**Electric linear actuator for care furniture**

**Who needs it**
- Makers of recliners, care beds and treatment chairs. It raises a section with a person on it and holds it there.

**What it must do**
- Push at least 5000 N and pull at least 3500 N, along the line between its pins.
- Make the full stroke under full push within 75 s, and run at 4 mm/s or more unloaded.
- Run 2 minutes in any 20.
- Stop by itself at both ends and hold its load with the power off.
- Last 10,000 full up-and-down cycles without regreasing.

**What it fits**
- Pin centres 347 ± 1 mm closed; stroke 182 ± 2 mm.
- 10 mm clevis pins, ISO 2341, at both ends.
- Frame end: a flat lug up to 10 mm thick, end radius 12 mm. Depending on the furniture, its pin lies parallel or square to the lever's pin.
- Lever end: a fork with 31 mm between its cheeks.
- Control box: 24 V DC on two wires, reversed to change direction, cut off at 8 A. No signal wires.

**Room and mass**
- At most 160 mm wide and 90 mm high, cable apart, and 20 mm beyond each pin centre.
- Under 2.5 kg, as one fitter holds it in place under the frame.

**Surroundings**
- Indoors at 5 to 40 °C; delivered in vans down to −20 °C.
- Spilled drinks and wet cloths: IP44.
- Below 50 dB(A) at 1 m, as people sleep on it.

**Business**
- 50,000 a year, at a works cost of €30 or less.
- The maker builds small drives and has its own moulding shop. Its machines take moulds with up to four slides, and assembly is by hand at benches.

## Design

## What a seated person asks of the drive

The brief asks for 5000 N of push and 3500 N of pull. I rate the drive at 6000 N and 4000 N, to leave room for people who drop onto the seat and for grease that ages. Everything below is sized at those ratings.

The closed length is the tightest limit. Of the 347 mm, 182 mm is stroke, so 165 mm is left for both ends, gearing, bearings, nut and rod guide.

## Where the motor goes

A 24 V motor of this power is about 59 mm across and 89 mm long.

| Layout | At the brief's limits | Verdict |
|---|---|---|
| In line with the screw | 165 − 89 = 76 mm left. Nut, guide, cap and eye take 62 mm, leaving 14 mm for bearings, gearing and rear joint | Too long |
| Beside the tube, spur gears | 59 + 35 = 94 mm, so it must lie flat. 30:1 takes two stages: four gears and another shaft | Fits, but dearer and louder |
| Across the screw, worm and wheel | 30:1 in one pair; 140 mm wide, 78 mm high | Chosen |

## A screw that holds without a brake

A ball screw would run back under load and need a brake, which the €30 aim rules out. I use a trapezoidal screw, Tr14 x 3. Its lead angle is atan(3 / (π × 12.5)) = 4.4°, below the 5.9° friction angle of a greased thread (friction 0.1). A 4 mm lead on the same diameter gives 6.1°, so the screw alone would no longer hold.

- **Speed:** 3000 rpm / 30 × 3 mm = 300 mm/min, or 5 mm/s unloaded.
- **Screw torque:** 6000 N × 6.25 mm × tan(4.4° + 5.9°) = 6.8 N m.
- **Motor torque:** 6.8 / 30 / 0.57 worm efficiency = 0.40 N m. The motor is rated at 0.46 N m.
- **Speed at 6000 N:** the motor drops to about 1910 rpm, so the rod runs at 3.2 mm/s and the stroke takes 57 s.

## Push and pull take different roads

Push runs from the eye through rod, nut and screw, then through the front bearing's inner ring, the shim, the wheel hub and the rear bearing into the clevis foot. The plastic housing is left out of it.

Pull runs through the lock nut and front bearing into the housing, then through four screws and the rear plate to the clevis. The bearing's shoulder in the housing sees 4000 N / 302 mm² = 13 MPa, which glass-filled nylon carries: even moist, it breaks only at about 100 MPa. That allows a moulded housing with its bearing seats moulded in; a metal casting would need them machined.

Separate thrust bearings would add parts and cost. Deep-groove 6300 (front) and 6203 (rear) take the thrust instead. For the 6203 the static safety is 4.75 kN / (0.5 × 6 kN) = 1.6. A shim, picked for thickness, takes out the end play.

The clevis has a square neck in the rear plate, so it mounts in two positions 90° apart.

## Keeping the nut from turning, and stopping it

The guide tube has three inner ribs, and pairs of ribs on the nut straddle them. The 6.8 N m becomes about 160 N a rib. The same tube ribs hold the cap's screws.

Stopping by stalling would load the drive at every end of stroke. Two normally closed switches in series with the motor stop it, each bridged by a diode (not modelled here) that lets reversed current through. They sit on a board in a channel along the tube. The nut's cam presses a plunger 1.7 mm of its 2.8 mm travel; the switch opens at 0.8 mm. If a switch fails, the nut has 3 mm more before it meets the housing or the stop collar, and the motor stalls.

## Rod and tube in aluminium

In steel, rod and tube would add (41 + 55) cm³ × 5.1 g = 0.5 kg and use up the mass limit. The rod is 24 mm outside and 18.5 mm inside. Even if it ran the full 529 mm between open pins, it would buckle only at about 25 kN.

The lever's fork is 31 mm wide and the rod 24 mm. A bronze sleeve through the rod takes the pin, and two saddle-shaped bushes fill the eye out to 30 mm.

## Pieces, materials and processes at 50,000 a year

| Piece | Material | Process | What it asks of the shape |
|---|---|---|---|
| Housing | PA6-GF30 | Injection mould, three slides | Draft, cored walls, bores that step one way |
| Side cover | PA6-GF30 | Injection mould | Draft on lip and recesses |
| Tube cap | Acetal | Injection mould, ring groove turned | Draft |
| Drive nut | Acetal | Injection mould, lead thread chased | Ribs along the pull |
| Rod plug | PP | Injection mould | Thin skirt that springs |
| Worm wheel | PA6-GF30 | Moulded over its hub, hobbed | Thin web |
| Strain relief | TPU | Moulded onto the cable | Open grooves |
| Guide tube | 6063-T6 | Extruded, sawn, anodised | Constant section, open screw ports |
| Push rod | 6061-T6 | Extruded, sawn, anodised, threaded, drilled | Thread relief |
| Clevis | Zinc | Die cast, hole reamed | Ribs and pockets, draft |
| Rear plate | S355 | Stamped, zinc plated | Holes clear of edges |
| Wheel hub, stop collar | Sintered steel | Pressed and sintered | Steps along the pressing axis |
| Saddle bushes | Sintered bronze | Pressed and sintered | No thin horns |
| Eye sleeve | Phosphor bronze | Turned | Lead-in |
| Lead screw, worm | C45 | Turned | Thread run-outs |
| Switch board | FR4 | Etched and soldered | 6 A tracks |

Bought: motor with thermal cut-out, bearings, sealed 10 A switches, key, shim, tip bush, wiper ring, diodes, cable, pins and fasteners.

## Built by hand, from the rear forward

1. Press the tip bush into the housing. Build bearings, shim, key, wheel and lock nut onto the screw, slide it in from the rear, then add clevis, plate and four screws.
2. Solder switches and leads to the board, slide it into the tube, push the tube into the housing's slit collar, and tighten the bolts and lock screw. The leads pass the front wall without plug housings, which go on afterwards.
3. Press the cable's sleeve into its notch. Pin the worm to the motor shaft, plug in the motor, wind the greased worm into mesh, and fit cover and screws.
4. Screw the rod onto the nut and dent it into two flutes. Let the motor draw the nut in, then fit the stop collar through the rod's open end.
5. Fit cap, plug, sleeve and bushes. A tie wire holds the bushes until the lever's fork does.

## Check against the brief

The model that follows has no steel safety nut, so it misses the need to hold a person if the drive nut's thread fails. It can't be released without one, nor before the motor's maker guarantees the drag asked for below.

| Target | Verdict |
|---|---|
| Push 5000 N, pull 3500 N | Rated 6000 and 4000 N; bearing thrust still open; rod eye and rear plate to be pull-tested |
| Stroke within 75 s under load | Met by calculation: 57 s at 6000 N |
| 4 mm/s unloaded | Met: 5 mm/s |
| 2 minutes in 20 | Within the motor's 10% rating; heating to be tested |
| Stops at both ends | Met: two switches, hard stops behind them. To run back on the same two wires, the board still needs its diodes |
| Holds with power off | Missed if the drive nut's thread fails; otherwise to be tested |
| 10,000 cycles | To be tested; greased for life |
| 347 and 182 mm | Drawn so, but ±1 and ±2 mm aren't shown: the motor coasts once a switch opens, and at 5 mm/s the rod covers 1 mm in 0.2 s. Coasting and switch scatter to be measured, and the switches moved to suit |
| Pins, lug, fork | Pins and fork met: holes 10.1 mm, eye 30 mm. The slot is 10 mm at its root and wider outward, which leaves a 10 mm lug only 0.09 mm at its tip; the root must be cast wider |
| Two pin directions | Met: the clevis's square neck fits at 0 and 90° |
| 8 A cut-off | Met when running, at friction 0.1: about 6 A at 6000 N; starting surge to be tested. It reaches about 6 A × 3000 / 1090 = 16.5 A, so I ask the buyer: does the box let that pass briefly, or ramp up the voltage? |
| 160 x 90 mm, 20 mm past pins | Met: 140 x 78 mm; 15.5 mm front, 14.5 mm rear |
| 2.5 kg | Estimated at about 2 kg; to be weighed |
| −20 °C delivery | To be tested, as is use at 5 and 40 °C; the nut has 0.32 mm of axial play for shrinkage |
| IP44, 50 dB(A) | To be tested |
| Four slides, hand assembly | Met: three slides in the housing |
| €30 | Not costed. One gear pair, no brake, deep-groove bearings and moulded seats serve it |

Trade-offs that stay open:

- **Dry grease.** At a friction of 0.14 the brief's 5000 N needs 0.48 N m and about 7 A, just over the motor's rating. The full 6000 N would need 0.57 N m, and the box would cut off. Either the motor's rating must rise to 0.48 N m or more, or the life test must show that the grease stays below that friction.
- **Bearings.** Their thrust is above half the static rating, the usual catalogue limit: 6000 N against 2375 N at the rear, 4000 N against about 1700 N at the front, or 850 N in catalogues that allow bores up to 12 mm only a quarter. Short duty doesn't lift a static limit, so unless the bearing maker approves these loads, angular-contact or thrust bearings must replace them.
- **Rod eye.** The peak stress at 4000 N of pull is estimated at 216 MPa against a yield of 240 MPa. At the brief's 3500 N it is 216 × 3500 / 4000 = 189 MPa, a fifth below yield. If the eye stays stretched after a pull test at 4000 N, the rod needs a stronger alloy.
- **No steel safety nut.** The acetal thread alone carries the person, so its wear decides the life test. A steel safety nut must be added to catch the load if that thread fails; it can replace 9 mm of the 50 mm plastic thread, inside the rod, and it adds cost. The rest then carries 50 / 41 = 1.2 times the load, so the life test must be run with it fitted. Still to be worked out are its seat against the step in the rod's bore, a key to the plastic nut that keeps both threads in step, and the play that keeps steel off steel until the plastic has worn out.
- **Back-driving.** If friction falls to 0.05, about 0.02 N m reaches the motor. I count on the motor's own drag, so its specification asks for twice that: a guaranteed 0.04 N m or more, warm and run in. The motor's maker has yet to give that guarantee; failing that, I must buy a motor whose maker does, since the €30 aim leaves no room for a brake.
- **Sealing.** The fixed joints overlap but have no gaskets. If the IP44 test lets water in, the side cover and rear plate must get them.

design.py (build123d, millimetres) builds the pieces and their assembly, and ends with product, the parts list, where each made piece names the folder of its shop programs. Its other words: bodies: what moves as one, the first standing still; joins: how the copies of a body hold; joints: a tree, each at 0 in the pose drawn; after: joints that move first; flexible: thin and springy; stops: copies that meet at the end of a range; couples: gears, screws, belts and cables; followers: pushed along until they touch; cables: drawn only; order: each copy with the way it comes from, and how far; show: about six seconds of the product at work; stands: false if it is held, hung or bolted down; mounted: what a wall, door or bench holds; along: threaded on before the wire is fixed; in_place: wound, tied or threaded where it sits; yearly: how many are made in a year; spec: the ratings, loads, sizes and flows of such a product; harnesses: wires and cables with their ends, holds and runs, cut to length; fills: oil, gas, sand, potting or vacuum in a vessel, not drawn. Part 1 of 2:

FILE: design.py
"""Right-angle 24 V linear actuator: 6000 N push, 4000 N pull, 5 mm/s."""
from math import acos, atan, cos, degrees, pi, radians, sin, tan

from build123d import *


CLOSED, STROKE = 347, 182
VOLTS, PUSH, PULL = 24, 6000, 4000
AMPS, MOTOR_TORQUE = 6, 460  # greased, at a friction of 0.1, full push takes 6.8 N m on the screw and 0.40 N m of the motor
OVERRUN = 3  # from where a limit switch opens to the hard stop
PIN_HOLE = 10.1  # takes a 10 mm clevis pin, ISO 2341
REAR_PIN = 55
FRONT_PIN = REAR_PIN - CLOSED
WALL, DRAFT, FINE_DRAFT = 3, 1, 0.6  # mouldings

# Housing: x along the screw from the worm, y along the motor, z up from the screw
HALF, FRONT, REAR, BOTTOM, TOP = 22, -34, 31.5, -24, 43
TOP_HALF, SHOULDER, BEVEL = 11.5, 36.5, 5
SEAT_R, SEAT_Y, WORM_Z = 31, 26, 23
LEDGE, FAR_TOP, ROOM_R, ROOM_TOP, RIB_X, BLOCK_X, BARREL_R, TUNNEL_D = 35.5, 14, 27.5, 34.5, -12, 5.5, 23, 19
BOLT_R, BOLT_ANGLE = 24, 6
MOTOR_BOLTS = [(s * BOLT_R * cos(radians(BOLT_ANGLE)), WORM_Z + s * BOLT_R * sin(radians(BOLT_ANGLE))) for s in (-1, 1)]
COLLAR_X, COLLAR_R, EAR_HALF = -69, 21.5, 9.5
PINCH_X, PINCH_Z, NUT_POCKET, POCKET_Y = (-62, -48), 37.5, 7.4, 6.2
SLIT_END, SLIT_EYE = -39.5, 3.5
SLIT = 1.3  # open to the mouth
LOCK_X, LOCK_Z, LOCK_BOSS, LOCK_Y = -54, 22, 9.5, -10.2
SOCKET_PLAY = 0.15  # round the tube before the collar is drawn shut
MARK_X, MARK_Z, MARK_D = -58.5, 28.5, 5
CORD_Y, CORD_OFF, CORD_ANGLE, CORD_FACE, CORD_D, CORD_FLANGE = 19, 11.5, 15, 31.5, 5.6, 13
CORD_L, CORD_SAG = 57, 3  # the cable goes on to a plug at the control box
CORD_NECK, CORD_SQUEEZE, JACKET_L = 8.5, 0.4, 11  # the sleeve is moulded onto the jacket, and squeezed in its notch
COVER_T, COVER_FOOT, COVER_TOP, RECESS_D, TAB_X = 2.5, -22, 37.5, 8.5, (21, 26)
CUP_D, CUP_Y, HEAD_Y, BOLT_SINK = 10.5, -20, -21.4, 1.2
COVER_CUPS = [(0, WORM_Z, 0), *[(x, z, BOLT_SINK) for x, z in MOTOR_BOLTS]]
PLATE_T, PLATE_W, PLATE_TOP, PLATE_CORNER = 3, 49, 25, 3
PLATE_PITCH, PLATE_SCREW, PLATE_SCREW_L, PLATE_HOLE, PLATE_SINK = (35, 34), 4.5, 25, 4.8, 8.4

# Clevis, from the rim of its foot
CLEVIS_X, CLEVIS_D, CLEVIS_END, CLEVIS_W, LUG_HALF, BOSS_D, SLOT = 21, 25, 14.5, 26, 11.1, 14.5, 10
RIM_D, RIM_H = 12.5, 0.4
FOOT_D, GATE_FLAT, NECK, NECK_D, NECK_PLAY, SLOT_ROOT = 39.6, 19.7, 28, 32, 0.3, 19.5

# Guide tube and cap
TUBE_L, TUBE_R, CHANNEL_W, CHANNEL_TOP = 229, 17.5, 14, 31.5
TUBE_X = FRONT - TUBE_L
CAP_T, CAP_PROUD, PORT_R, PORT_ANGLE = 3, 0.3, 15, 30
TUBE_WALL, PORT_W, PORT_D, LOCK_PILOT, GUIDE_L, GUIDE_PLAY = 1.5, 4.6, 1.8, 2.3, 15, 0.2
WIPER_CORD, WIPER_GROOVE, WIPER_W = 1, 25.6, 1.3
TUBE_BORE = 2 * (TUBE_R - TUBE_WALL)

# Rod and eye
ROD_D, ROD_L, PLUG_T = 24, 250.5, 2
EYE_W, SADDLE_D, SLEEVE_D, TIE_D, TIE_LEAN = 30, 22.5, 13, 1.4, 22
SLEEVE_FIT, SADDLE_BORE, SADDLE_R = SLEEVE_D + 0.05, SLEEVE_D + 0.2, ROD_D / 2 + 0.03
HORN = 7.2  # the saddle's horns end where powder still fills them
ROD_BORE, ROD_THREAD, ROD_PITCH, SPIGOT_L, PLUG_L = 18.5, 22, 1.5, 32, 6  # M22 x 1.5
ROD_SOCKET, ROD_RELIEF = SPIGOT_L + 5, 3.15
DENT, DENT_R, DENT_X, FLUTE_W = 0.8, 1.6, 3.5, 4  # two dents lock the rod in flutes of the nut's spigot
BEAD_D, GROOVE_D, GROOVE_X, GROOVE_W = ROD_BORE + 0.8, ROD_BORE + 0.9, 3, 1.85  # the plug snaps into the rod

# Drive: Tr14 x 3 screw to ISO 2904, whose lead angle of 4.4 degrees holds the load; one-start worm, 30 : 1
SCREW_D, LEAD, FLANK, SCREW_ROOT, NUT_ROOT, SCREW_FLOOR = 14, 3, 15, 10.5, 14.5, 0.95
LEAD_IN, THREAD_END, RUN_OUT, RUN_OUT_D, FLATS, FLATS_END = 2, -32, 5, 10.3, 11, -22
JOURNAL, JOURNAL_FIT, HUB_SEAT, JOURNAL_END = 10, 10.01, 9.98, 20.5  # k6 in the front bearing only
TAIL_D, TAIL_PITCH, TAIL_RELIEF, TAIL_END = 10, 1.5, 2.5, 36  # M10 at both ends
KEY_W, KEY_L, KEY_DEPTH, KEY_RISE, KEY_X = 3, 25, 1.8, 1.4, 5  # DIN 6885 A
# Deep-groove bearings take the thrust: static safety 1.6 to ISO 76, rated life over 70000 strokes
FRONT_BEARING, FRONT_BEARING_X = (18, 35, 11), -20  # 6300: inner ring, outside, width
REAR_BEARING, REAR_BEARING_X, HUB_NECK = (24.4, 40, 12), 9, 17  # 6203, on the hub
NUT_L, NUT_D, NUT_BORE, NUT_RIB, RIB_PLAY, CAM_W, RAMP_L = 18, 20, 11.2, 3.5, 0.3, 2.8, 5
NUT_PLAY = 0.35  # the long acetal thread stays free on the steel screw, cold or hot
FLANGE_D, FLANGE_L = 24.4, 2.5  # the rod's end bears on it
NUT_X, NUT_WAIST = FRONT - OVERRUN - NUT_L, (NUT_L - SPIGOT_L) / 2
STOP_X, STOP_D, STOP_L, STOP_SLOT = NUT_X - SPIGOT_L - STROKE - OVERRUN, ROD_BORE - 0.5, 9, 3.5
SCREW_TIP = STOP_X - STOP_L - 0.5
NUT_START = (STOP_X + LEAD / 2 - NUT_X + SPIGOT_L) % LEAD - SPIGOT_L - LEAD
MODULE, TEETH, PRESSURE, HELIX, SHIFT, WHEEL_D, WHEEL_W, WEB = 1.25, 30, 20, 8.5, -0.25, 39.3, 12, 4.5
THICKEN = 0.4  # the plastic teeth are this much thicker than half the pitch, and the steel thread thinner
WHEEL_R = MODULE * TEETH / 2 / cos(radians(HELIX))
HUB_FIT = HUB_NECK + 0.01  # k6
HUB_D, HUB_X, HUB_BORE, HUB_KEYWAY, LOBES, LOBE_D = 21.5, -8, JOURNAL + 0.02, KEY_W + 0.06, 12, 2.4
WORM_D, WORM_ROOT, WORM_NECK, WORM_LEAD, WORM_FLOOR, WORM_HALF, NECK_R = 11.2, 6.2, 6.1, 3.97, 1.6, 6.5, 1.5
WORM_START = -2.75 * WORM_LEAD
TIP_D, TIP_FIT, TIP_Y = 5, 4.96, -12.7
SOCKET_D, SOCKET_Y, SOCKET_FLOOR, WORM_END = 13, 11.5, 14.5, 24
BUSH_D, BUSH_SEAT, BUSH_L, BUSH_Y = 8, 7.9, 6, -13.2  # the worm's shoulder keeps the bush in
SHAFT_D, SHAFT_Y, CROSS_PIN, CROSS_PIN_Y = 8, 15, 2.5, 19.5

# Motor
MOTOR_D, MOTOR_L, SHIELD_L, END_PLATE = 59, 89, 12, 2.5
REGISTER_L, MOTOR_PLUG = 2, (-15, 29)  # the worm's tunnel centres it by its bearing bore

# Switch board, its parts facing the nut
BOARD_L, BOARD_W, BOARD_T, BOARD_Z = 253.2, 10.6, 1.6, 27.5
BOARD_X = TUBE_X + 0.2
SWITCH_L, SWITCH_W, SWITCH_H, PLUNGER_X, PLUNGER_D, PLUNGER_H, PLUNGER_TRAVEL = 19.8, 6.4, 10.2, -2.5, 2.6, 3, 2.8
TRIP, PRESSED = 0.8, 1.7  # a switch opens on the ramp; the crown presses on, and stays 1.3 clear of the case
CAM_TOP = BOARD_Z - BOARD_T - SWITCH_H - PLUNGER_H + PRESSED
RAMP = atan((CAM_TOP - FLANGE_D / 2) / RAMP_L)
TRIP_X = (PRESSED - TRIP) / tan(RAMP) + PLUNGER_D / 2 * tan(RAMP / 2)
TERMINALS, TERMINAL_HOLE, TERMINAL_L = (-8, 0.8, 8), 1.5, 2.8  # common, normally open, normally closed; trimmed after soldering
OUT_SWITCH = NUT_X - STROKE + RAMP_L - TRIP_X - PLUNGER_X
IN_SWITCH = NUT_X + NUT_L - RAMP_L + TRIP_X + PLUNGER_X
SUPPLY_PADS, MOTOR_PADS, PAD_PITCH, WIRE_HOLE = -18.5, -13, 4.8, 1.6

SUB, BOTH = Mode.SUBTRACT, Mode.INTERSECT


def spun(*steps, at=Location(), mode=Mode.ADD):
    """Revolves (height, diameter) steps about the z axis of a place."""
    with BuildSketch(Plane(at * Plane.XZ.location)) as half:
        Polygon((0, steps[0][0]), *[(d / 2, z) for z, d in steps], (0, steps[-1][0]), align=None)
    revolve(half.sketch, Axis.Z.located(at), mode=mode)


def span(x0, x1, y0, y1, mode=Mode.ADD):
    Polygon((x0, y0), (x1, y0), (x1, y1), (x0, y1), align=None, mode=mode)


def disc(x, y, d, mode=Mode.ADD):
    with Locations((x, y)):
        Circle(d / 2, mode=mode)


def cross_hole(d, z):
    with Locations(Location((0, 0, z), (0, 90, 0))):
        Hole(d / 2)


def along(x, y=0, z=0):
    """A place whose z axis runs along the screw."""
    return Pos(x, y, z) * Plane.YZ.location


def across(x, z, y=0):
    """A place whose z axis runs along the motor."""
    return Location((x, y, z), (-90, 0, 0))


def cut_helix(crest, root, lead, flank, floor, start, turns):
    """Cuts a right-hand groove, outside or inside."""
    rim = crest / 2 + (0.2 if crest > root else -0.2)
    mouth = floor / 2 + abs(rim - root / 2) * tan(radians(flank))
    with BuildPart() as turn:
        with BuildLine():
            Helix(lead, lead, root / 2)
        with BuildSketch(Plane.XZ):
            Polygon((root / 2, -floor / 2), (rim, -mouth), (rim, mouth), (root / 2, floor / 2), align=None)
        sweep(is_frenet=True)
    for first in (0, 1):
        with Locations(*[(0, 0, start + k * lead) for k in range(first, turns, 2)]):
            add(turn.part, mode=SUB, clean=False)


def tube_outline(grow=0.0):
    with BuildSketch() as outline:
        Circle(TUBE_R + grow)
        span(-CHANNEL_W / 2 - grow, CHANNEL_W / 2 + grow, 0, CHANNEL_TOP + grow)
        fillet(outline.vertices().group_by(Axis.Y)[-1], max(1 + grow, 0.4))
        fillet(outline.vertices().filter_by_position(Axis.Y, 1, TUBE_R + grow), 0.8)
    return outline.sketch


def motor_room():
    """The hollow under the motor, up to the sloping roof"""
    with BuildPart() as room:
        with BuildSketch(Plane.XZ.offset(-SEAT_Y)):
            disc(0, WORM_Z, 2 * ROOM_R)
        extrude(amount=SEAT_Y + HALF, taper=DRAFT)
        roof, floor, knee = TOP - WALL, ROOM_TOP - 0.8, TOP_HALF + 1.5
        with BuildSketch(Plane.YZ):
            Polygon((0, -HALF), (SEAT_Y, -HALF), (SEAT_Y, roof + SEAT_Y - knee), (knee, roof), (1 - TOP_HALF, roof - 0.4),
                    (-15, roof - 3), (-15, floor), (0, floor), align=None)
        extrude(amount=SEAT_R, both=True, mode=BOTH)
    return room.part


def board_room():
    """The corner behind the front wall that the board's tail enters"""
    with BuildPart() as room:
        with BuildSketch(Plane.XZ):
            span(FRONT + WALL + 0.5, -BOLT_R, WORM_Z + 1, LEDGE - WALL)
        extrude(amount=WALL - TOP_HALF, taper=DRAFT)
    return room.part


def corner_core():
    """Hollows the collar's ears and their root from the motor's side"""
    between, roof = sum(PINCH_X) / 2, TOP - 2.5
    with BuildPart() as core:
        with BuildSketch(Plane.XZ.offset(-TOP_HALF)):
            for x, half in ((between, 1.5), (SLIT_END, 2.5)):
                span(x - half, x + half, CHANNEL_TOP + 2, roof)
            span(SLIT_END, FRONT + 4, LEDGE, roof)
        extrude(amount=TOP_HALF + EAR_HALF - WALL - 0.5, taper=DRAFT)
        with BuildSketch(Plane.XZ.offset(-TOP_HALF)):
            Polygon((FRONT + 2.5, LEDGE), (FRONT + 5, LEDGE), (FRONT + 8, roof), (FRONT + 2.5, roof), align=None)
        extrude(amount=2 * TOP_HALF + 1, taper=DRAFT)
    return core.part


def housing_cores():
    """All that is cored out round the barrel, the worm's tunnel and the bosses"""
    inside, (boss_x, boss_z) = FRONT + WALL, MOTOR_BOLTS[0]
    with BuildPart() as cores:
        for side, top in ((1, FAR_TOP), (-1, -WALL)):
            with BuildSketch(Plane.XZ.offset(-side * HALF)):
                span(inside, RIB_X - WALL, BOTTOM - 1, top)
                span(RIB_X, REAR - WALL, BOTTOM - 1, top)
            extrude(amount=side * HALF, taper=DRAFT)
        with BuildSketch(Plane.XZ):
            disc(0, WORM_Z, 2 * SEAT_R)
        extrude(amount=-SEAT_Y, taper=DRAFT, mode=SUB)
        with BuildSketch(Plane.XZ.offset(HALF)):  # under the side cover
            disc(0, WORM_Z, 2 * ROOM_R)
            span(inside, 0, 0, ROOM_TOP)
            span(inside, REAR, 0, ROOM_TOP, BOTH)
        extrude(amount=-HALF, taper=DRAFT)
        add([motor_room(), board_room(), corner_core()])
        bearing = FRONT_BEARING[1] + 2 * WALL
        spun((FRONT, bearing - 6), (-25, bearing - 6), (-22, bearing), (RIB_X - 2, bearing), (RIB_X - 1, 2 * BARREL_R),
             (REAR, 2 * BARREL_R), at=along(0), mode=SUB)
        spun((CUP_Y, 8), (-15.5, 8.2), (-15.5, 13), (-9.5, 13.2), (-9.5, TUNNEL_D + 0.1), (0, TUNNEL_D + 0.5), (SEAT_Y, TUNNEL_D - 0.25),
             at=across(0, WORM_Z), mode=SUB)
        for x, z in MOTOR_BOLTS:
            spun((CUP_Y, 8), (0, 8.6), (SEAT_Y - REGISTER_L, 8), at=across(x, z), mode=SUB)
        with BuildSketch(Plane.XZ):  # block for the plate's screws
            span(BLOCK_X, REAR + 1, -HALF, HALF)
        extrude(amount=HALF, both=True, taper=DRAFT, mode=SUB)
        with BuildSketch(Plane.XZ):  # ribs of the front boss
            span(FRONT, boss_x + 1.2, boss_z - 1.2, boss_z + 1.2)
            span(boss_x - 1.2, boss_x + 1.2, -1, boss_z)
        extrude(amount=-CUP_Y - 3, both=True, taper=FINE_DRAFT, mode=SUB)
    return cores.part


def tube_socket():
    with BuildPart() as socket:
        with BuildSketch(Plane.YZ.offset(COLLAR_X)):
            add(tube_outline(SOCKET_PLAY))
        extrude(amount=FRONT - COLLAR_X)
        spun((0, 2 * TUBE_R + 3), (5, 2 * TUBE_R + 2.8), (8, 2 * TUBE_R - 1), at=along(COLLAR_X))
        with BuildSketch(Plane.YZ.offset(FRONT)):  # way for the board
            span(-CHANNEL_W / 2, CHANNEL_W / 2, TUBE_R - 0.3, CHANNEL_TOP - TUBE_WALL)
        extrude(amount=WALL + 1.5, taper=DRAFT)
        with BuildSketch(Plane.YZ.offset(FRONT)):  # recess for the end of the inner switch
            span(-SWITCH_W / 2 - 1, SWITCH_W / 2 + 1, CAM_TOP + 0.6, BOARD_Z)
        extrude(amount=WALL - 0.6, taper=DRAFT)
    return socket.part


def screw_bore():
    """Both bearing seats and the holes for the plate's screws"""
    small, large, step = FRONT_BEARING[1], REAR_BEARING[1], FRONT_BEARING_X + FRONT_BEARING[2]
    wall, depth = FRONT + WALL + 1, PLATE_SCREW_L - PLATE_T + 1
    with BuildPart() as bore:
        spun((FRONT, SCREW_D + 2), (wall, SCREW_D + 2.2), (wall, small - 7.4), (FRONT_BEARING_X, small - 6), (FRONT_BEARING_X, small),
             (step, small), (step, large - 0.1), (REAR_BEARING_X, large), (CLEVIS_X, large), (REAR, large + 0.2), at=along(0))
        for place in GridLocations(*PLATE_PITCH, 2, 2):
            spun((-depth, 0.78 * PLATE_SCREW), (-1, 0.85 * PLATE_SCREW), (0, PLATE_SCREW + 0.1), at=along(REAR) * place)
        for y in (-11.5, 11.5):  # cores under the motor's rear boss
            spun((-12, 1.8), (0, 2.2), at=along(REAR, y, 19.8))
    return bore.part


def worm_bore():
    """The worm's tunnel and the seat of its tip bush"""
    mouth = BUSH_Y + BUSH_L
    with BuildPart() as bore:
        spun((BUSH_Y, BUSH_SEAT), (mouth - 0.6, BUSH_SEAT), (mouth, BUSH_D + 0.2), (mouth, SOCKET_D + 0.6), (SEAT_Y, SOCKET_D + 1.4),
             at=across(0, WORM_Z))
    return bore.part


def collar_slit():
    with BuildPart() as slit:
        with BuildSketch(Plane.XY.offset(TOP)):
            span(COLLAR_X - 1, SLIT_END, -SLIT / 2, SLIT / 2)
            disc(SLIT_END, 0, SLIT_EYE)
        extrude(amount=CHANNEL_TOP - TOP, taper=FINE_DRAFT)
    return slit.part


def cord_notch(neck=CORD_NECK):
    """The neck of the strain relief, about the motor's axis."""
    with BuildPart() as notch:
        with BuildSketch(Plane.YZ.offset(-CORD_FACE)):
            with Locations((0, CORD_OFF)):
                Circle(neck / 2)
                r, reach = neck / 2, SEAT_Y - CORD_Y
                Polygon((0, -r), (reach, -r - 0.2), (reach, r + 0.2), (0, r), align=None)
        extrude(amount=12)
    return notch.part


def make_housing():
    with BuildPart() as housing:
        with BuildSketch(Plane.XZ):
            span(FRONT, 0, 0, TOP + 1)
            span(FRONT, REAR + 1, BOTTOM, PLATE_TOP)
        extrude(amount=HALF, both=True, taper=DRAFT)
        with BuildSketch(Plane.YZ):  # the front wall is cut back under the cable
            Polygon((TOP_HALF, FAR_TOP), (SEAT_Y, 0), (SEAT_Y, TOP + 2), (TOP_HALF, TOP + 2), align=None)
        extrude(amount=FRONT - 1, mode=SUB)
        with BuildSketch(Plane.XZ):  # motor seat
            disc(0, WORM_Z, 2 * SEAT_R)
        extrude(amount=SEAT_Y, both=True, taper=DRAFT)
        with BuildSketch(Plane.YZ.offset(REAR)):  # bevels, flat top and the seat's slope
            keel = BOTTOM + BEVEL - HALF
            Polygon((0, keel), (SEAT_Y, keel + SEAT_Y), (SEAT_Y, TOP + SEAT_Y - TOP_HALF), (TOP_HALF, TOP),
                    (-TOP_HALF, TOP), (-HALF, SHOULDER), (-HALF, BOTTOM + BEVEL), align=None)
        extrude(amount=COLLAR_X - REAR, mode=BOTH)
        with BuildSketch(Plane.YZ.offset(COLLAR_X)):  # collar
            Circle(COLLAR_R)
            span(-EAR_HALF, EAR_HALF, 0, TOP)
        extrude(amount=FRONT - COLLAR_X + WALL - 0.5)
        spun((LOCK_Y - 1.2, LOCK_BOSS), (0, LOCK_BOSS + 0.4), at=across(LOCK_X, LOCK_Z))
        for hollow in (housing_cores(), tube_socket(), collar_slit(), screw_bore(), worm_bore()):
            add(hollow, mode=SUB)
        for x in PINCH_X:
            spun((-EAR_HALF, 4.5), (POCKET_Y, 4.5), (POCKET_Y, 7.6), (EAR_HALF, 7.8), at=across(x, PINCH_Z), mode=SUB)
        with BuildSketch(Plane.XZ.offset(EAR_HALF)):  # pockets for M4 nuts, ISO 4032
            with Locations(*[(x, PINCH_Z) for x in PINCH_X]):
                RegularPolygon(NUT_POCKET / 2, 6, major_radius=False)
        extrude(amount=POCKET_Y - EAR_HALF, taper=DRAFT, mode=SUB)
        spun((LOCK_Y - 3, 6.4), (LOCK_Y, 6.2), (LOCK_Y, LOCK_PILOT + 0.1), (0, LOCK_PILOT), at=across(LOCK_X, LOCK_Z), mode=SUB)
        spun((-EAR_HALF, MARK_D), (0.3 - EAR_HALF, MARK_D - 0.2), at=across(MARK_X, MARK_Z), mode=SUB)
        spun((CUP_Y, 2.8), (BUSH_Y - 0.9, 2.7), at=across(0, WORM_Z), mode=SUB)
        for x, z in MOTOR_BOLTS:
            floor = CUP_Y + BOLT_SINK
            spun((-HALF, CUP_D + 0.4), (floor, CUP_D + 0.3), (floor, 4.9), (0, 4.5), (SEAT_Y - REGISTER_L, 5), at=across(x, z), mode=SUB)
        with BuildSketch(Plane.XZ.offset(HALF)):  # seat of the cover's tab
            span(TAB_X[0] - 0.2, REAR, SHOULDER - 0.5, TOP)
        extrude(amount=-5, taper=DRAFT, mode=SUB)
        with Locations(Location((0, CORD_Y, WORM_Z), (0, CORD_ANGLE, 0))):
            add(cord_notch(), mode=SUB)
    return housing.part


def make_side_cover():
    """Its inner face lies on y = 0."""
    with BuildPart() as cover:
        with BuildSketch(Plane.XZ):
            disc(0, WORM_Z, 2 * SEAT_R - 1)
            span(FRONT, 0, 0, COVER_TOP)
            span(FRONT, REAR, COVER_FOOT, PLATE_TOP)
            span(FRONT, REAR, COVER_FOOT, COVER_TOP, BOTH)
        extrude(amount=COVER_T)
        with BuildSketch(Plane.YZ):  # bevels along the top and the foot
            Polygon((-COVER_T, COVER_TOP - 3.5), (0.7 - COVER_T, COVER_TOP), (-COVER_T, COVER_TOP), align=None)
            Polygon((-COVER_T, COVER_FOOT), (0.7 - COVER_T, COVER_FOOT), (-COVER_T, COVER_FOOT + 1.5), align=None)
        extrude(amount=-FRONT, both=True, mode=SUB)
        with BuildSketch(Plane.XZ):
            span(*TAB_X, SHOULDER - 0.3, COVER_TOP)
        extrude(amount=-4.8, taper=DRAFT)
        left, top = FRONT + WALL + 0.2, ROOM_TOP - 0.2
        foot, right, shelf = BARREL_R / 2, BLOCK_X - 0.2, HALF
        with BuildSketch(Plane.XZ):  # splash lip round the room for the wires
            Polygon((left, foot), (right, foot), (right, shelf), (BOLT_R, shelf), (BOLT_R, top), (left, top), align=None)
            offset(amount=-2, kind=Kind.INTERSECTION, mode=SUB)
        extrude(amount=-1.5, taper=DRAFT)
        for x, z, sink in COVER_CUPS:
            seat, floor = HEAD_Y + HALF + sink, CUP_Y + HALF + sink
            spun((0, CUP_D), (floor, CUP_D - 0.1), at=across(x, z))
            spun((-COVER_T, RECESS_D), (seat, RECESS_D - 0.8), (seat, 4.3), (floor, 4.3), at=across(x, z), mode=SUB)
    return cover.part


def neck_outline(grow=0.0):
    """Square, so that the clevis fits in two positions"""
    with BuildSketch() as outline:
        Rectangle(NECK + grow, NECK + grow)
        Circle((NECK_D + grow) / 2, mode=BOTH)
        fillet(outline.vertices(), 2)
    return outline.sketch


def make_rear_plate():
    with BuildPart() as plate:
        with BuildSketch() as outline:
            span(-PLATE_W / 2, PLATE_W / 2, BOTTOM, PLATE_TOP)
            chamfer(outline.vertices(), PLATE_CORNER)
            fillet(outline.vertices(), PLATE_T / 2)
            add(neck_outline(NECK_PLAY), mode=SUB)
        extrude(amount=PLATE_T)
        with Locations((0, 0, PLATE_T)), GridLocations(*PLATE_PITCH, 2, 2):
            CounterSinkHole(PLATE_HOLE / 2, PLATE_SINK / 2, counter_sink_angle=90)
    return plate.part


def clevis_pockets():
    """Pockets between the ribs of one lug."""
    eye = REAR_PIN - CLEVIS_X
    with BuildPart() as pockets:
        with BuildSketch(Plane.YZ.offset(CLEVIS_W / 2)) as outline:
            span(-9.3, 9.3, SLOT_ROOT + 1.5, eye)
            disc(0, eye, 2 * CLEVIS_END - 4)
            span(-9.3, 9.3, 0, 2 * eye, BOTH)
            disc(0, eye, BOSS_D + 1.5, SUB)
            with Locations((-4.5, eye), (4.5, eye)):
                Rectangle(2, 2 * eye, mode=SUB)
            span(-NECK, NECK, eye - 1.8, eye + 1.8, SUB)
            fillet(outline.vertices(), 0.5)
        extrude(amount=SLOT / 2 + 2.5 - CLEVIS_W / 2, taper=2)
    return pockets.part


def clevis_slot():
    tip = REAR_PIN - CLEVIS_X + CLEVIS_END + 2
    with BuildPart() as slot:
        with BuildSketch(Plane.XZ) as outline:
            Polygon((-SLOT / 2, SLOT_ROOT), (SLOT / 2, SLOT_ROOT), (SLOT / 2 + 0.55, tip), (-SLOT / 2 - 0.55, tip), align=None)
            fillet(outline.vertices().group_by(Axis.Y)[0], 1.5)
        extrude(amount=NECK, both=True)
    return slot.part


def clevis_hollow():
    """Room for the lock nut"""
    with BuildPart() as hollow:
        spun((0, 34), (3, 33.6), (5.7, 28), (5.7, 23), (6.7, 21), (15, 20.4), (16, 18.4))
    return hollow.part


def make_clevis(hole=PIN_HOLE):
    eye, foot = REAR_PIN - CLEVIS_X, REAR - CLEVIS_X
    tip = eye + CLEVIS_END
    with BuildPart() as clevis:
        spun((foot, CLEVIS_D), (tip + 1, CLEVIS_D))
        with BuildSketch(Plane.YZ):
            span(-CLEVIS_END, CLEVIS_END, 0, eye)
            disc(0, eye, 2 * CLEVIS_END)
            for y in (-LUG_HALF - 5, LUG_HALF):  # lands along the lugs' edges
                span(y, y + 5, SLOT_ROOT + 1.5, tip, SUB)
        extrude(amount=CLEVIS_W / 2, both=True, taper=2, mode=BOTH)
        for d, half in ((BOSS_D, CLEVIS_W / 2 - RIM_H), (RIM_D, CLEVIS_W / 2)):  # boss, and the raised rim of the hole
            with BuildSketch(Plane.YZ):
                disc(0, eye, d + 0.5)
            extrude(amount=half, both=True, taper=DRAFT)
        with PolarLocations(0, 2):
            add(clevis_pockets(), mode=SUB)
        add(clevis_slot(), mode=SUB)
        spun((0, FOOT_D), (foot, FOOT_D - 0.4))  # the foot bears on the rear bearing's outer ring
        with BuildPart():
            extrude(Pos(0, 0, foot) * neck_outline(), PLATE_T + 1, taper=DRAFT)
            spun((foot, FOOT_D), (foot + PLATE_T - 0.3, FOOT_D), (foot + PLATE_T + 0.5, CLEVIS_D - 1), mode=BOTH)
        add(clevis_hollow(), mode=SUB)
        split(bisect_by=Plane.XZ.offset(GATE_FLAT), keep=Keep.BOTTOM)  # flat for the gate
        if hole:
            cross_hole(hole, eye)
    return clevis.part


def tube_section():
    with BuildSketch() as section:
        add(tube_outline())
        add(tube_outline(-TUBE_WALL), mode=SUB)
        with PolarLocations(PORT_R + 1, 3, PORT_ANGLE):  # ribs that take the cap's screws and key the nut
            RectangleRounded(PORT_W + 2, PORT_W, 0.8)
        with Locations((0, BOARD_Z - BOARD_T / 2)), GridLocations(CHANNEL_W - 2 * TUBE_WALL, BOARD_T + 1.5, 2, 2):
            RectangleRounded(2.2, 1.2, 0.4)  # grooves for the board
        add(tube_outline(), mode=BOTH)
        with PolarLocations(PORT_R, 3, PORT_ANGLE):
            Circle(PORT_D / 2, mode=SUB)
            Polygon((0, 0.35), (-3, 0.9), (-3, -0.9), (0, -0.35), align=None, mode=SUB)
    return section.sketch


def make_guide_tube():
    with BuildPart() as tube:
        extrude(tube_section(), TUBE_L)
        with BuildSketch(Plane.YZ):
            disc(LOCK_Z, LOCK_X - TUBE_X, LOCK_PILOT)
        extrude(amount=-CHANNEL_W, mode=SUB)
    return tube.part


def make_tube_cap(groove=True):
    with BuildPart() as cap:
        spun((0, TUBE_BORE - GUIDE_PLAY), (GUIDE_L, TUBE_BORE - GUIDE_PLAY - 0.3))  # guide for the rod
        with BuildSketch(Plane.XY.offset(GUIDE_L)), PolarLocations(PORT_R, 3, PORT_ANGLE):
            Rectangle(2 * PORT_W, PORT_W + 1)
        extrude(amount=-GUIDE_L, taper=DRAFT, mode=SUB)
        extrude(tube_outline(CAP_PROUD), -CAP_T)
        spun((-CAP_T, ROD_D + GUIDE_PLAY), (0, ROD_D + GUIDE_PLAY), (GUIDE_L, ROD_D + GUIDE_PLAY + 0.3), mode=SUB)
        if groove:
            spun((-WIPER_W / 2, WIPER_GROOVE), (WIPER_W / 2, WIPER_GROOVE), at=Pos(0, 0, -CAP_T / 2), mode=SUB)
        with PolarLocations(PORT_R, 3, PORT_ANGLE):
            Hole(1.2)
    return cap.part


def nut_body():
    """Pairs of ribs straddle those of the tube; two thirds of the thread lie inside the rod"""
    wide = PORT_W + RIB_PLAY
    with BuildPart() as nut:
        with BuildSketch():
            with PolarLocations(ROD_THREAD / 2, 3, PORT_ANGLE):
                Rectangle(8.3, wide + 2 * NUT_RIB)
                Rectangle(8.3, wide, mode=SUB)
            Circle(NUT_D / 2)
            Circle((TUBE_BORE - RIB_PLAY) / 2, mode=BOTH)
        extrude(amount=NUT_L, taper=FINE_DRAFT)
        with BuildPart():  # cam for the limit switches
            with BuildSketch():
                span(-CAM_W / 2, CAM_W / 2, SCREW_D / 2, TUBE_R)
            extrude(amount=NUT_L, taper=FINE_DRAFT)
            with BuildSketch(Plane.YZ):
                Polygon((0, 0), (FLANGE_D / 2, 0), (CAM_TOP + 0.1, RAMP_L + 0.2), (CAM_TOP, NUT_L - RAMP_L), (FLANGE_D / 2, NUT_L),
                        (0, NUT_L), align=None)
            extrude(amount=CAM_W, both=True, mode=BOTH)
        spun((-SPIGOT_L, ROD_THREAD - 1.6), (0.8 - SPIGOT_L, ROD_THREAD), (0, ROD_THREAD), (0, FLANGE_D - 0.1), (FLANGE_L, FLANGE_D - 0.2))
        with BuildSketch(), PolarLocations(ROD_THREAD / 2, 2):
            RectangleRounded(2 * DENT + 0.4, FLUTE_W, 0.5)
        extrude(amount=-SPIGOT_L, mode=SUB)
        for end, inward in ((-SPIGOT_L, LEAD_IN), (NUT_L, -LEAD_IN)):
            spun((end, NUT_ROOT + 0.3), (end + inward, NUT_BORE + 0.44), (NUT_WAIST, NUT_BORE), mode=SUB)
    return nut.part


def make_drive_nut():
    with BuildPart() as nut:
        add(nut_body())
        cut_helix(NUT_BORE, NUT_ROOT, LEAD, FLANK, SCREW_FLOOR + NUT_PLAY, NUT_START, (NUT_L + SPIGOT_L) // LEAD + 3)
    return nut.part


def rod_blank():
    with BuildPart() as rod:
        spun((-ROD_L, ROD_D - 0.6), (0.8 - ROD_L, ROD_D), (0, ROD_D))
        spun((-ROD_L, ROD_BORE), (-ROD_SOCKET, ROD_BORE), (-ROD_SOCKET, ROD_THREAD), (0, ROD_THREAD), mode=SUB)
        spun((GROOVE_X, GROOVE_D), (GROOVE_X + GROOVE_W, GROOVE_D), at=Pos(0, 0, -ROD_L), mode=SUB)
        cross_hole(SLEEVE_D, FRONT_PIN - NUT_X)
    return rod.part


def make_push_rod():
    with BuildPart() as rod:
        with Locations((0, 0, -DENT_X)), PolarLocations(ROD_D / 2 - DENT + DENT_R, 2):
            Sphere(DENT_R + (ROD_D - ROD_THREAD) / 2)
        Cylinder(ROD_D / 2 - 0.5, SPIGOT_L, mode=BOTH)
        add(rod_blank())
        with Locations((0, 0, -DENT_X)), PolarLocations(ROD_D / 2 - DENT + DENT_R, 2):
            Sphere(DENT_R, mode=SUB)
    return rod.part


def make_rod_plug():
    with BuildPart() as plug:
        spun((-PLUG_T, ROD_D - 1), (0.5 - PLUG_T, ROD_D), (0, ROD_D + 0.1), (0, ROD_BORE), (GROOVE_X + 0.15, ROD_BORE - 0.1),
             (GROOVE_X + 0.15, BEAD_D), (GROOVE_X + 0.6, BEAD_D), (PLUG_L, ROD_BORE - 0.8))
        spun((0, ROD_BORE - 3), (PLUG_L, ROD_BORE - 2.7), mode=SUB)
    return plug.part


def make_eye_sleeve():
    with BuildPart() as sleeve:
        spun((-EYE_W / 2, SLEEVE_FIT), (EYE_W / 2 - 0.4, SLEEVE_FIT), (EYE_W / 2, SLEEVE_FIT - 0.4))
        Hole(PIN_HOLE / 2)
    return sleeve.part


def make_saddle_bush():
    """It slips over the sleeve; the tie wire keeps it on, and later the lever's fork."""
    face = EYE_W / 2
    with BuildPart() as bush:
        spun((HORN, SADDLE_D), (face - 0.3, SADDLE_D), (face - 0.3, SADDLE_D - 0.5), (face, SADDLE_D - 1.3))
        Hole(SADDLE_BORE / 2)
        cross_hole(2 * SADDLE_R, 0)
    return bush.part


def make_lead_screw():
    relief, neck, seat = JOURNAL_END + TAIL_RELIEF, STOP_X - TAIL_RELIEF, FRONT_BEARING_X + FRONT_BEARING[2]
    with BuildPart() as screw:
        spun((STOP_X, SCREW_D - 1.6), (STOP_X + 0.8, SCREW_D), (THREAD_END, SCREW_D), (THREAD_END, RUN_OUT_D),
             (THREAD_END + RUN_OUT, RUN_OUT_D))
        cut_helix(SCREW_D, SCREW_ROOT, LEAD, FLANK, SCREW_FLOOR, STOP_X - LEAD, (THREAD_END - STOP_X) // LEAD + 2)
        spun((SCREW_TIP, TAIL_D - 2), (SCREW_TIP + 1, TAIL_D), (neck, TAIL_D), (neck, TAIL_D - 2), (STOP_X, TAIL_D - 2))
        spun((THREAD_END + RUN_OUT, SCREW_D), (FRONT_BEARING_X, SCREW_D), (FRONT_BEARING_X, JOURNAL_FIT), (seat - 1, JOURNAL_FIT),
             (seat, HUB_SEAT), (JOURNAL_END, HUB_SEAT), (JOURNAL_END, TAIL_D - 2), (relief, TAIL_D - 2), (relief, TAIL_D),
             (TAIL_END - 1, TAIL_D), (TAIL_END, TAIL_D - 2))
        with BuildSketch(Plane.XZ.offset(KEY_DEPTH - JOURNAL / 2)), Locations((0, KEY_X)):
            SlotOverall(KEY_L, KEY_W, rotation=90)
        extrude(amount=-KEY_W, mode=SUB)
        with BuildSketch(Plane.XY.offset(FLATS_END)), PolarLocations((FLATS + SCREW_D) / 2, 2):  # spanner flats
            Rectangle(SCREW_D, SCREW_D)
        extrude(amount=THREAD_END + RUN_OUT - FLATS_END, mode=SUB)
    return screw.part


def make_stop_collar():
    """Keeps the nut on the screw if a switch fails, and guides the screw's tip in the rod"""
    with BuildPart() as collar:
        with BuildSketch():
            Circle(STOP_D / 2)
            with PolarLocations(STOP_D / 2, 2):
                RectangleRounded(STOP_SLOT, STOP_SLOT, 0.5, mode=SUB)
        extrude(amount=-STOP_L)
        Hole(TAIL_D / 2)
    return collar.part


def make_worm():
    with BuildPart() as worm:
        spun((-WORM_HALF, WORM_D - 2), (1 - WORM_HALF, WORM_D), (WORM_HALF, WORM_D))
        cut_helix(WORM_D, WORM_ROOT, WORM_LEAD, PRESSURE, WORM_FLOOR, WORM_START, 5)
        spun((TIP_Y, TIP_FIT - 0.8), (TIP_Y + 0.4, TIP_FIT), (-WORM_HALF, TIP_FIT))
        with BuildPart() as socket:
            spun((WORM_HALF, WORM_NECK), (SOCKET_Y, WORM_NECK), (SOCKET_Y, SOCKET_D), (WORM_END, SOCKET_D))
            fillet(socket.edges().filter_by(GeomType.CIRCLE).group_by(Axis.Z)[1].sort_by(SortBy.RADIUS)[0], NECK_R)
        spun((SOCKET_FLOOR, SHAFT_D), (WORM_END, SHAFT_D), mode=SUB)
        cross_hole(CROSS_PIN, CROSS_PIN_Y)
    return worm.part


def hub_outside(stock=0):
    neck = HUB_FIT + stock
    with BuildPart() as hub:
        spun((HUB_X, HUB_D), (REAR_BEARING_X, HUB_D), (REAR_BEARING_X, neck), (CLEVIS_X, neck))
        with PolarLocations(HUB_D / 2, LOBES, 180 / LOBES):
            Cylinder(LOBE_D / 2, WEB)
    return hub.part


def make_wheel_hub(stock=0):
    with BuildPart() as hub:
        add(hub_outside(stock))
        with BuildSketch():
            Circle((HUB_BORE - stock) / 2)
            span(-HUB_KEYWAY / 2, HUB_KEYWAY / 2, 0, JOURNAL / 2 + KEY_RISE)
        extrude(amount=CLEVIS_X, both=True, mode=SUB)
    return hub.part


def wheel_blank():
    with BuildPart() as blank:
        Cylinder(WHEEL_D / 2, WHEEL_W)
        with BuildSketch(Plane.XZ):
            inner, outer = HUB_D / 2 + 2, WHEEL_D / 2 - 4.9
            Polygon((inner + 0.2, WEB / 2), (outer - 0.2, WEB / 2), (outer, WHEEL_W / 2), (inner, WHEEL_W / 2), align=None)
            mirror(about=Plane.XZ)
        revolve(mode=SUB)
        add(hub_outside(), mode=SUB)
    return blank.part


def tooth_gap():
    """The room between two involute teeth, about the y axis."""
    pitch = atan(tan(radians(PRESSURE)) / cos(radians(HELIX)))
    base, root, tip = WHEEL_R * cos(pitch), WHEEL_R + (SHIFT - 1.25) * MODULE, WHEEL_D / 2 + 0.2
    half = pi / 2 / TEETH - (SHIFT * MODULE * tan(pitch) + THICKEN / 2) / WHEEL_R

    def flank(r, side):
        roll = acos(base / r)
        angle = half + tan(roll) - roll - tan(pitch) + pitch
        return side * r * sin(angle), r * cos(angle)

    with BuildSketch() as gap:
        with BuildLine():
            for side in (-1, 1):
                ThreePointArc(*[flank(r, side) for r in (base, WHEEL_R, tip)])
            ThreePointArc(flank(base, -1), (0, root + 0.1), flank(base, 1))
            Line(flank(tip, -1), flank(tip, 1))
        make_face()
    return gap.sketch


def make_worm_wheel():
    reach = WHEEL_W / 2 + 0.5
    twist = degrees(reach * tan(radians(HELIX)) / WHEEL_R)
    with BuildPart() as gap:
        loft([Location((0, 0, s * reach), (0, 0, s * twist)) * tooth_gap() for s in (-1, 1)])
    with BuildPart() as wheel:
        add(wheel_blank())
        with PolarLocations(0, TEETH):
            add(gap.part, mode=SUB)
    return wheel.part


def make_strain_relief():
    """Its flanges are curved about the motor's axis, y."""
    axis, inner = Location((-CORD_FACE, 0, CORD_OFF), (0, -90, 0)), ROOM_R - 1.8
    with BuildPart() as relief:
        spun((-9, CORD_FLANGE), (-0.6, CORD_FLANGE), (0, CORD_FLANGE - 1.2), (0, 10), (11, 7.8), at=axis)
        for z in (2, 4.5, 7):  # grooves between the ribs
            with BuildSketch(Plane(axis).offset(z)):
                Circle(CORD_FLANGE / 2)
                Circle(CORD_D / 2 + 0.8, mode=SUB)
            extrude(amount=1.2, mode=SUB)
        Cylinder(SEAT_R - 0.3, SEAT_Y, rotation=(90, 0, 0), mode=SUB)
        with BuildPart():
            add(cord_notch(CORD_NECK + CORD_SQUEEZE))
            Cylinder(SEAT_R - 0.2, SEAT_Y, rotation=(90, 0, 0), mode=BOTH)
        with BuildSketch(Plane.XZ):  # inner flange
            Circle(ROOM_R - 0.1)
            span(-SEAT_R, 0, CORD_OFF - CORD_FLANGE / 2, CORD_OFF + CORD_FLANGE / 2, BOTH)
        extrude(amount=CORD_Y - SEAT_Y)
        spun((-SEAT_Y, 2 * inner), (SEAT_Y - CORD_Y - REGISTER_L, 2 * inner), (SEAT_Y - CORD_Y - REGISTER_L, 2 * ROOM_R),
             (SEAT_Y, 2 * ROOM_R), at=across(0, 0), mode=SUB)
        spun((-15, CORD_D), (15, CORD_D), at=axis, mode=SUB)
    return relief.part


def make_switch_board():
    with BuildPart() as board:
        with BuildSketch():
            span(0, BOARD_L, -BOARD_W / 2, BOARD_W / 2)
            for x in TERMINALS:
                disc(OUT_SWITCH + x - BOARD_X, 0, TERMINAL_HOLE, SUB)
                disc(IN_SWITCH - x - BOARD_X, 0, TERMINAL_HOLE, SUB)
            with Locations((SUPPLY_PADS - BOARD_X, 0), (MOTOR_PADS - BOARD_X, 0)), GridLocations(0, PAD_PITCH, 1, 2):
                Circle(WIRE_HOLE / 2, mode=SUB)
        extrude(amount=BOARD_T)
    return board.part


# Bought parts

def make_motor():
    back, register = END_PLATE - MOTOR_L, 2 * ROOM_R - 0.5
    with BuildPart() as motor:
        spun((-MOTOR_L, MOTOR_D - 2), (1 - MOTOR_L, MOTOR_D), (back - 0.4, MOTOR_D), (back, MOTOR_D - 1), (back + 0.4, MOTOR_D),
             (-SHIELD_L - 0.4, MOTOR_D), (-SHIELD_L, MOTOR_D - 1), (0.4 - SHIELD_L, MOTOR_D + 1.5), (-0.4, MOTOR_D + 1.5),
             (0, MOTOR_D + 0.5), (0, register), (REGISTER_L, register))
        with Locations((0, 0, REGISTER_L)):
            Hole(SHAFT_D / 2 + 0.02, SHIELD_L + 8)
            Hole(TUNNEL_D / 2, REGISTER_L + 0.5)
            with PolarLocations(BOLT_R, 2, BOLT_ANGLE):
                Hole(2, SHIELD_L)
            with Locations((MOTOR_PLUG[0], MOTOR_PLUG[1] - WORM_Z)):  # socket, JST VH
                Box(8.2, 8.8, 15, mode=SUB)
    return motor.part


def make_motor_shaft():
    with BuildPart() as shaft:
        spun((REGISTER_L - SHIELD_L - 7.9, SHAFT_D - 0.02), (SEAT_Y - SHAFT_Y, SHAFT_D - 0.02))
        cross_hole(CROSS_PIN, SEAT_Y - CROSS_PIN_Y)
    return shaft.part


def make_ring(bore, outside, length):
    with BuildPart() as ring:
        spun((0, outside), (length, outside))
        Hole(bore / 2)
    return ring.part


def make_wiper_ring():
    with BuildPart() as ring:
        Torus((ROD_D + WIPER_CORD) / 2, WIPER_CORD / 2)
    return ring.part


def make_key():
    with BuildPart() as key:
        with BuildSketch():
            SlotOverall(KEY_L, KEY_W)
        extrude(amount=KEY_W)
    return key.part


def make_nut(d, flats, height, collar=0):
    with BuildPart() as nut:
        with BuildSketch():
            RegularPolygon(flats / 2, 6, major_radius=False)
        extrude(amount=height)
        spun((0, flats), (height / 2, flats + 1.7 * height), (height, flats), mode=BOTH)
        if collar:
            spun((height, flats - 1), (height + collar, flats - 3))
        Hole(d / 2)
    return nut.part


def make_socket_screw(d, length, head, height, key):
    with BuildPart() as screw:
        spun((-length, d - 1), (0.5 - length, d), (0, d), (0, head), (height - 0.3, head), (height, head - 0.6))
        with BuildSketch(Plane.XY.offset(height)):
            RegularPolygon(key / 2, 6, major_radius=False)
        extrude(amount=-0.55 * height, mode=SUB)
    return screw.part


def make_tapping_screw(d, length, head, height=0, point=0.8):
    """A pan head of that height, or else a countersunk one."""
    top = [(0, d), (0, head), (0.55 * height, head), (height, 0.66 * head)] if height else [((d - head) / 2, d), (0, head)]
    with BuildPart() as screw:
        spun((-length, (1 - point) * d), (point * d - length, d), *top)
        with BuildSketch(Plane.XY.offset(height)), PolarLocations(0, 2, 0, 180):
            Rectangle(0.55 * head, 0.13 * head)
        extrude(amount=-0.4 * d, mode=SUB)
    return screw.part


def make_limit_switch():
    """It stands on z = 0, its pins below."""
    with BuildPart() as switch:
        with BuildSketch():
            Rectangle(SWITCH_L, SWITCH_W)
        extrude(amount=SWITCH_H)
        with BuildSketch(), Locations(*[(x, 0) for x in TERMINALS]):
            Rectangle(0.5, 1.2)
        extrude(amount=-TERMINAL_L)
        with Locations((PLUNGER_X, 0, SWITCH_H)):
            Hole(PLUNGER_D / 2 + 0.05, PLUNGER_H + PLUNGER_TRAVEL + 0.1)
        with Locations((-4.75, 0, 2.9), (4.75, 0, 2.9)):
            Cylinder(2.35 / 2, SWITCH_W, rotation=(90, 0, 0), mode=SUB)
    return switch.part


def make_plunger():
    with BuildPart() as plunger:
        spun((-PLUNGER_H, PLUNGER_D), (PLUNGER_H, PLUNGER_D))
        fillet(plunger.edges().sort_by(Axis.Z)[-1], PLUNGER_D / 2 - 0.02)
    return plunger.part


def make_tie_wire():
    """Tied through the eye for shipping; y is the pin's axis."""
    side, low, knot = (EYE_W + TIE_D) / 2 + 0.2, (PIN_HOLE - TIE_D) / 2 - 0.1, ROD_D / 2 + 2.3
    with BuildPart() as tie:
        with BuildLine(Plane.YZ.rotated((0, -TIE_LEAN, 0))) as band:
            FilletPolyline((side, low), (side, SADDLE_D / 2 + 0.8), (0, knot), (-side, SADDLE_D / 2 + 0.8), (-side, low), radius=0.9, close=True)
        with BuildSketch(Plane(band.wire() @ 0, z_dir=band.wire() % 0)):
            Circle(TIE_D / 2)
        sweep()
        with Locations(Rot(0, -TIE_LEAN, 0) * Pos(0, 0, knot + 0.5)):
            Sphere(1.6)
        with Locations((-0.8, 0, ROD_D / 2 + 1.9)):
            Torus(4.8, TIE_D / 2)
        spun((-8, TIE_D - 0.1), (0, TIE_D - 0.1), at=Location((4, 0, ROD_D / 2 + 1.9), (-82, 20, 0)))
    return tie.part

if __name__ == "__main__":
    up, flip = Pos(0, 0, -BOTTOM), Rot(180, 0, 0)
    board_face = BOARD_Z - BOARD_T
    switch, plunger, saddle = make_limit_switch(), make_plunger(), make_saddle_bush()
    pinch_bolt, pinch_nut, motor_screw = make_socket_screw(4, 16, 7, 4, 3), make_nut(4, 7, 3.2), make_socket_screw(4, 50, 7, 4, 3)
    plate_screw, cap_screw = make_tapping_screw(PLATE_SCREW, PLATE_SCREW_L, PLATE_SINK, point=0.3), make_tapping_screw(2.2, 9.5, 4.2, 1.8)
    assembly = Compound(children=[
        up * make_housing(),  # Housing-1
        up * Pos(0, -HALF, 0) * make_side_cover(),  # Side cover-1
        up * along(REAR) * make_rear_plate(),  # Rear plate-1
        up * along(CLEVIS_X) * make_clevis(),  # Clevis-1
        up * along(TUBE_X) * make_guide_tube(),  # Guide tube-1
        up * along(TUBE_X) * make_tube_cap(),  # Tube cap-1
        up * along(TUBE_X - CAP_T / 2) * make_wiper_ring(),  # Wiper ring-1
        up * along(NUT_X) * make_drive_nut(),  # Drive nut-1
        up * along(NUT_X) * make_push_rod(),  # Push rod-1
        up * along(NUT_X - ROD_L) * make_rod_plug(),  # Rod plug-1
        up * across(FRONT_PIN, 0) * make_eye_sleeve(),  # Eye sleeve-1
        *[up * across(FRONT_PIN, 0) * Rot(a, 0, 0) * saddle for a in (180, 0)],  # Saddle bush
        up * Pos(FRONT_PIN, 0, 0) * make_tie_wire(),  # Tie wire-1
        up * along(0) * make_lead_screw(),  # Lead screw-1
        up * along(STOP_X) * make_stop_collar(),  # Stop collar-1
        up * along(0) * make_wheel_hub(),  # Wheel hub-1
        up * along(0) * make_worm_wheel(),  # Worm wheel-1
        up * Pos(KEY_X, 0, JOURNAL / 2 - KEY_DEPTH) * make_key(),  # Key-1
        up * along(FRONT_BEARING_X) * make_ring(JOURNAL, *FRONT_BEARING[::2]),  # Front bearing inner-1
        up * along(FRONT_BEARING_X) * make_ring(*FRONT_BEARING),  # Front bearing outer-1
        up * along(REAR_BEARING_X) * make_ring(HUB_NECK, *REAR_BEARING[::2]),  # Rear bearing inner-1
        up * along(REAR_BEARING_X) * make_ring(*REAR_BEARING),  # Rear bearing outer-1
        up * along(HUB_X - 1) * make_ring(JOURNAL, 16, 1),  # Support washer-1
        up * along(CLEVIS_X) * make_ring(10.5, 20, 2),  # Tail washer-1
        up * along(CLEVIS_X + 2) * make_nut(TAIL_D, 16, 8.4, 3),  # Lock nut-1
        up * across(0, WORM_Z) * make_worm(),  # Worm-1
        up * along(-6, CROSS_PIN_Y, WORM_Z) * make_ring(CROSS_PIN - 1, CROSS_PIN, 12),  # Worm pin-1
        up * across(0, WORM_Z, BUSH_Y) * make_ring(TIP_D, BUSH_D, BUSH_L),  # Tip bush-1
        up * across(0, WORM_Z, SEAT_Y) * flip * make_motor(),  # Motor-1
        up * across(0, WORM_Z, SEAT_Y) * flip * make_motor_shaft(),  # Motor shaft-1
        up * Location((0, CORD_Y, WORM_Z), (0, CORD_ANGLE, 0)) * make_strain_relief(),  # Strain relief-1
        up * Pos(BOARD_X, 0, BOARD_Z) * flip * make_switch_board(),  # Switch board-1
        up * Pos(OUT_SWITCH, 0, board_face) * flip * switch,  # Limit switch-1
        up * Pos(IN_SWITCH, 0, board_face) * Rot(0, 180, 0) * switch,  # Limit switch-2
        up * Pos(OUT_SWITCH + PLUNGER_X, 0, board_face - SWITCH_H) * flip * plunger,  # Switch plunger-1
        up * Pos(IN_SWITCH - PLUNGER_X, 0, board_face - SWITCH_H + TRIP) * flip * plunger,  # Switch plunger-2
        *[up * across(x, PINCH_Z, POCKET_Y) * pinch_bolt for x in PINCH_X],  # Collar bolt
        *[up * across(x, PINCH_Z, -POCKET_Y) * flip * pinch_nut for x in PINCH_X],  # Collar nut
        up * across(LOCK_X, LOCK_Z, LOCK_Y) * flip * make_tapping_screw(2.9, 6.5, 5.5, 2.4),  # Tube screw-1
        *[up * across(x, z, HEAD_Y + BOLT_SINK) * flip * motor_screw for x, z in MOTOR_BOLTS],  # Motor screw
        up * across(0, WORM_Z, HEAD_Y) * flip * make_tapping_screw(3.5, 6.5, 6.6, 2.9, 0.25),  # Cover screw-1
        *[up * along(REAR + PLATE_T) * place * plate_screw for place in GridLocations(*PLATE_PITCH, 2, 2)],  # Plate screw
        *[up * along(TUBE_X - CAP_T) * place * flip * cap_screw for place in PolarLocations(PORT_R, 3, PORT_ANGLE)],  # Cap screw
    ])


def made(name, material, finish, **more):
    return {name: {"folder": name.lower().replace(" ", "_"), "material": material, "finish": finish, **more}}


def thread(male, d, pitch, start, end, x=0, y=0):
    return {"male": male, "d": d, "pitch": pitch, "from": [x, y, start], "to": [x, y, end]}


def copies(name, count):
    return [f"{name}-{k + 1}" for k in range(count)]


def put(names, way, travel, **more):
    return {"put": names, "from": way, "travel": travel, **more}


BACK, AHEAD, FAR, NEAR, ABOVE, BELOW = [1, 0, 0], [-1, 0, 0], [0, 1, 0], [0, -1, 0], [0, 0, 1], [0, 0, -1]
NUT_THREADS = [thread(True, ROD_THREAD, ROD_PITCH, -SPIGOT_L, 0)]
MOTOR = ("permanent-magnet DC motor 59 x 89 for worm drives, 24 V 84 W, 1750 rpm at 0.46 N m and 6.7 A, 3000 unloaded, 10% duty, "
         "located ball bearing for 1 kN of thrust, unpowered drag guaranteed at 0.04 N m or more, warm and run in, "
         "thermal cut-out, JST VH socket")  # with plus on pin 1 the rod runs out
SWITCH = "sealed long-travel limit microswitch, domed plunger for cams, 20 mm case, 10 A 30 V DC, 2.8 mm travel, board pins"
TRAVEL = [-OVERRUN, STROKE + OVERRUN]
CORD = Location((0, CORD_Y, WORM_Z - BOTTOM), (0, CORD_ANGLE, 0)) * Location((-CORD_FACE, 0, CORD_OFF), (0, -90, 0))
CORD_WAY = CORD.z_axis.direction
INLINE_PLUG = [15, 3, 31 - BOTTOM]
SCREW_AT, WORM_AT = [0, 0, -BOTTOM], [0, SEAT_Y, WORM_Z - BOTTOM]

product = {
    "name": "Electric linear actuator",
    "yearly": 50000,
    "pieces": {
        **made("Housing", "PA6-GF30", "#2b2b2d plastic"),
        **made("Side cover", "PA6-GF30", "#2b2b2d plastic"),
        **made("Rear plate", "structural steel S355", "zinc steel"),
        **made("Clevis", "zinc", "#a39f99 zinc"),
        **made("Guide tube", "aluminium 6063-T6", "aluminium"),
        **made("Tube cap", "acetal (POM)", "black plastic"),
        **made("Drive nut", "acetal (POM)", "white plastic", threads=NUT_THREADS),
        **made("Push rod", "aluminium 6061-T6", "aluminium", set=True, threads=[thread(False, ROD_THREAD, ROD_PITCH, -SPIGOT_L - 1, 0)]),
        **made("Rod plug", "PP", "black plastic"),
        **made("Eye sleeve", "phosphor bronze", "#6b5340 bronze"),
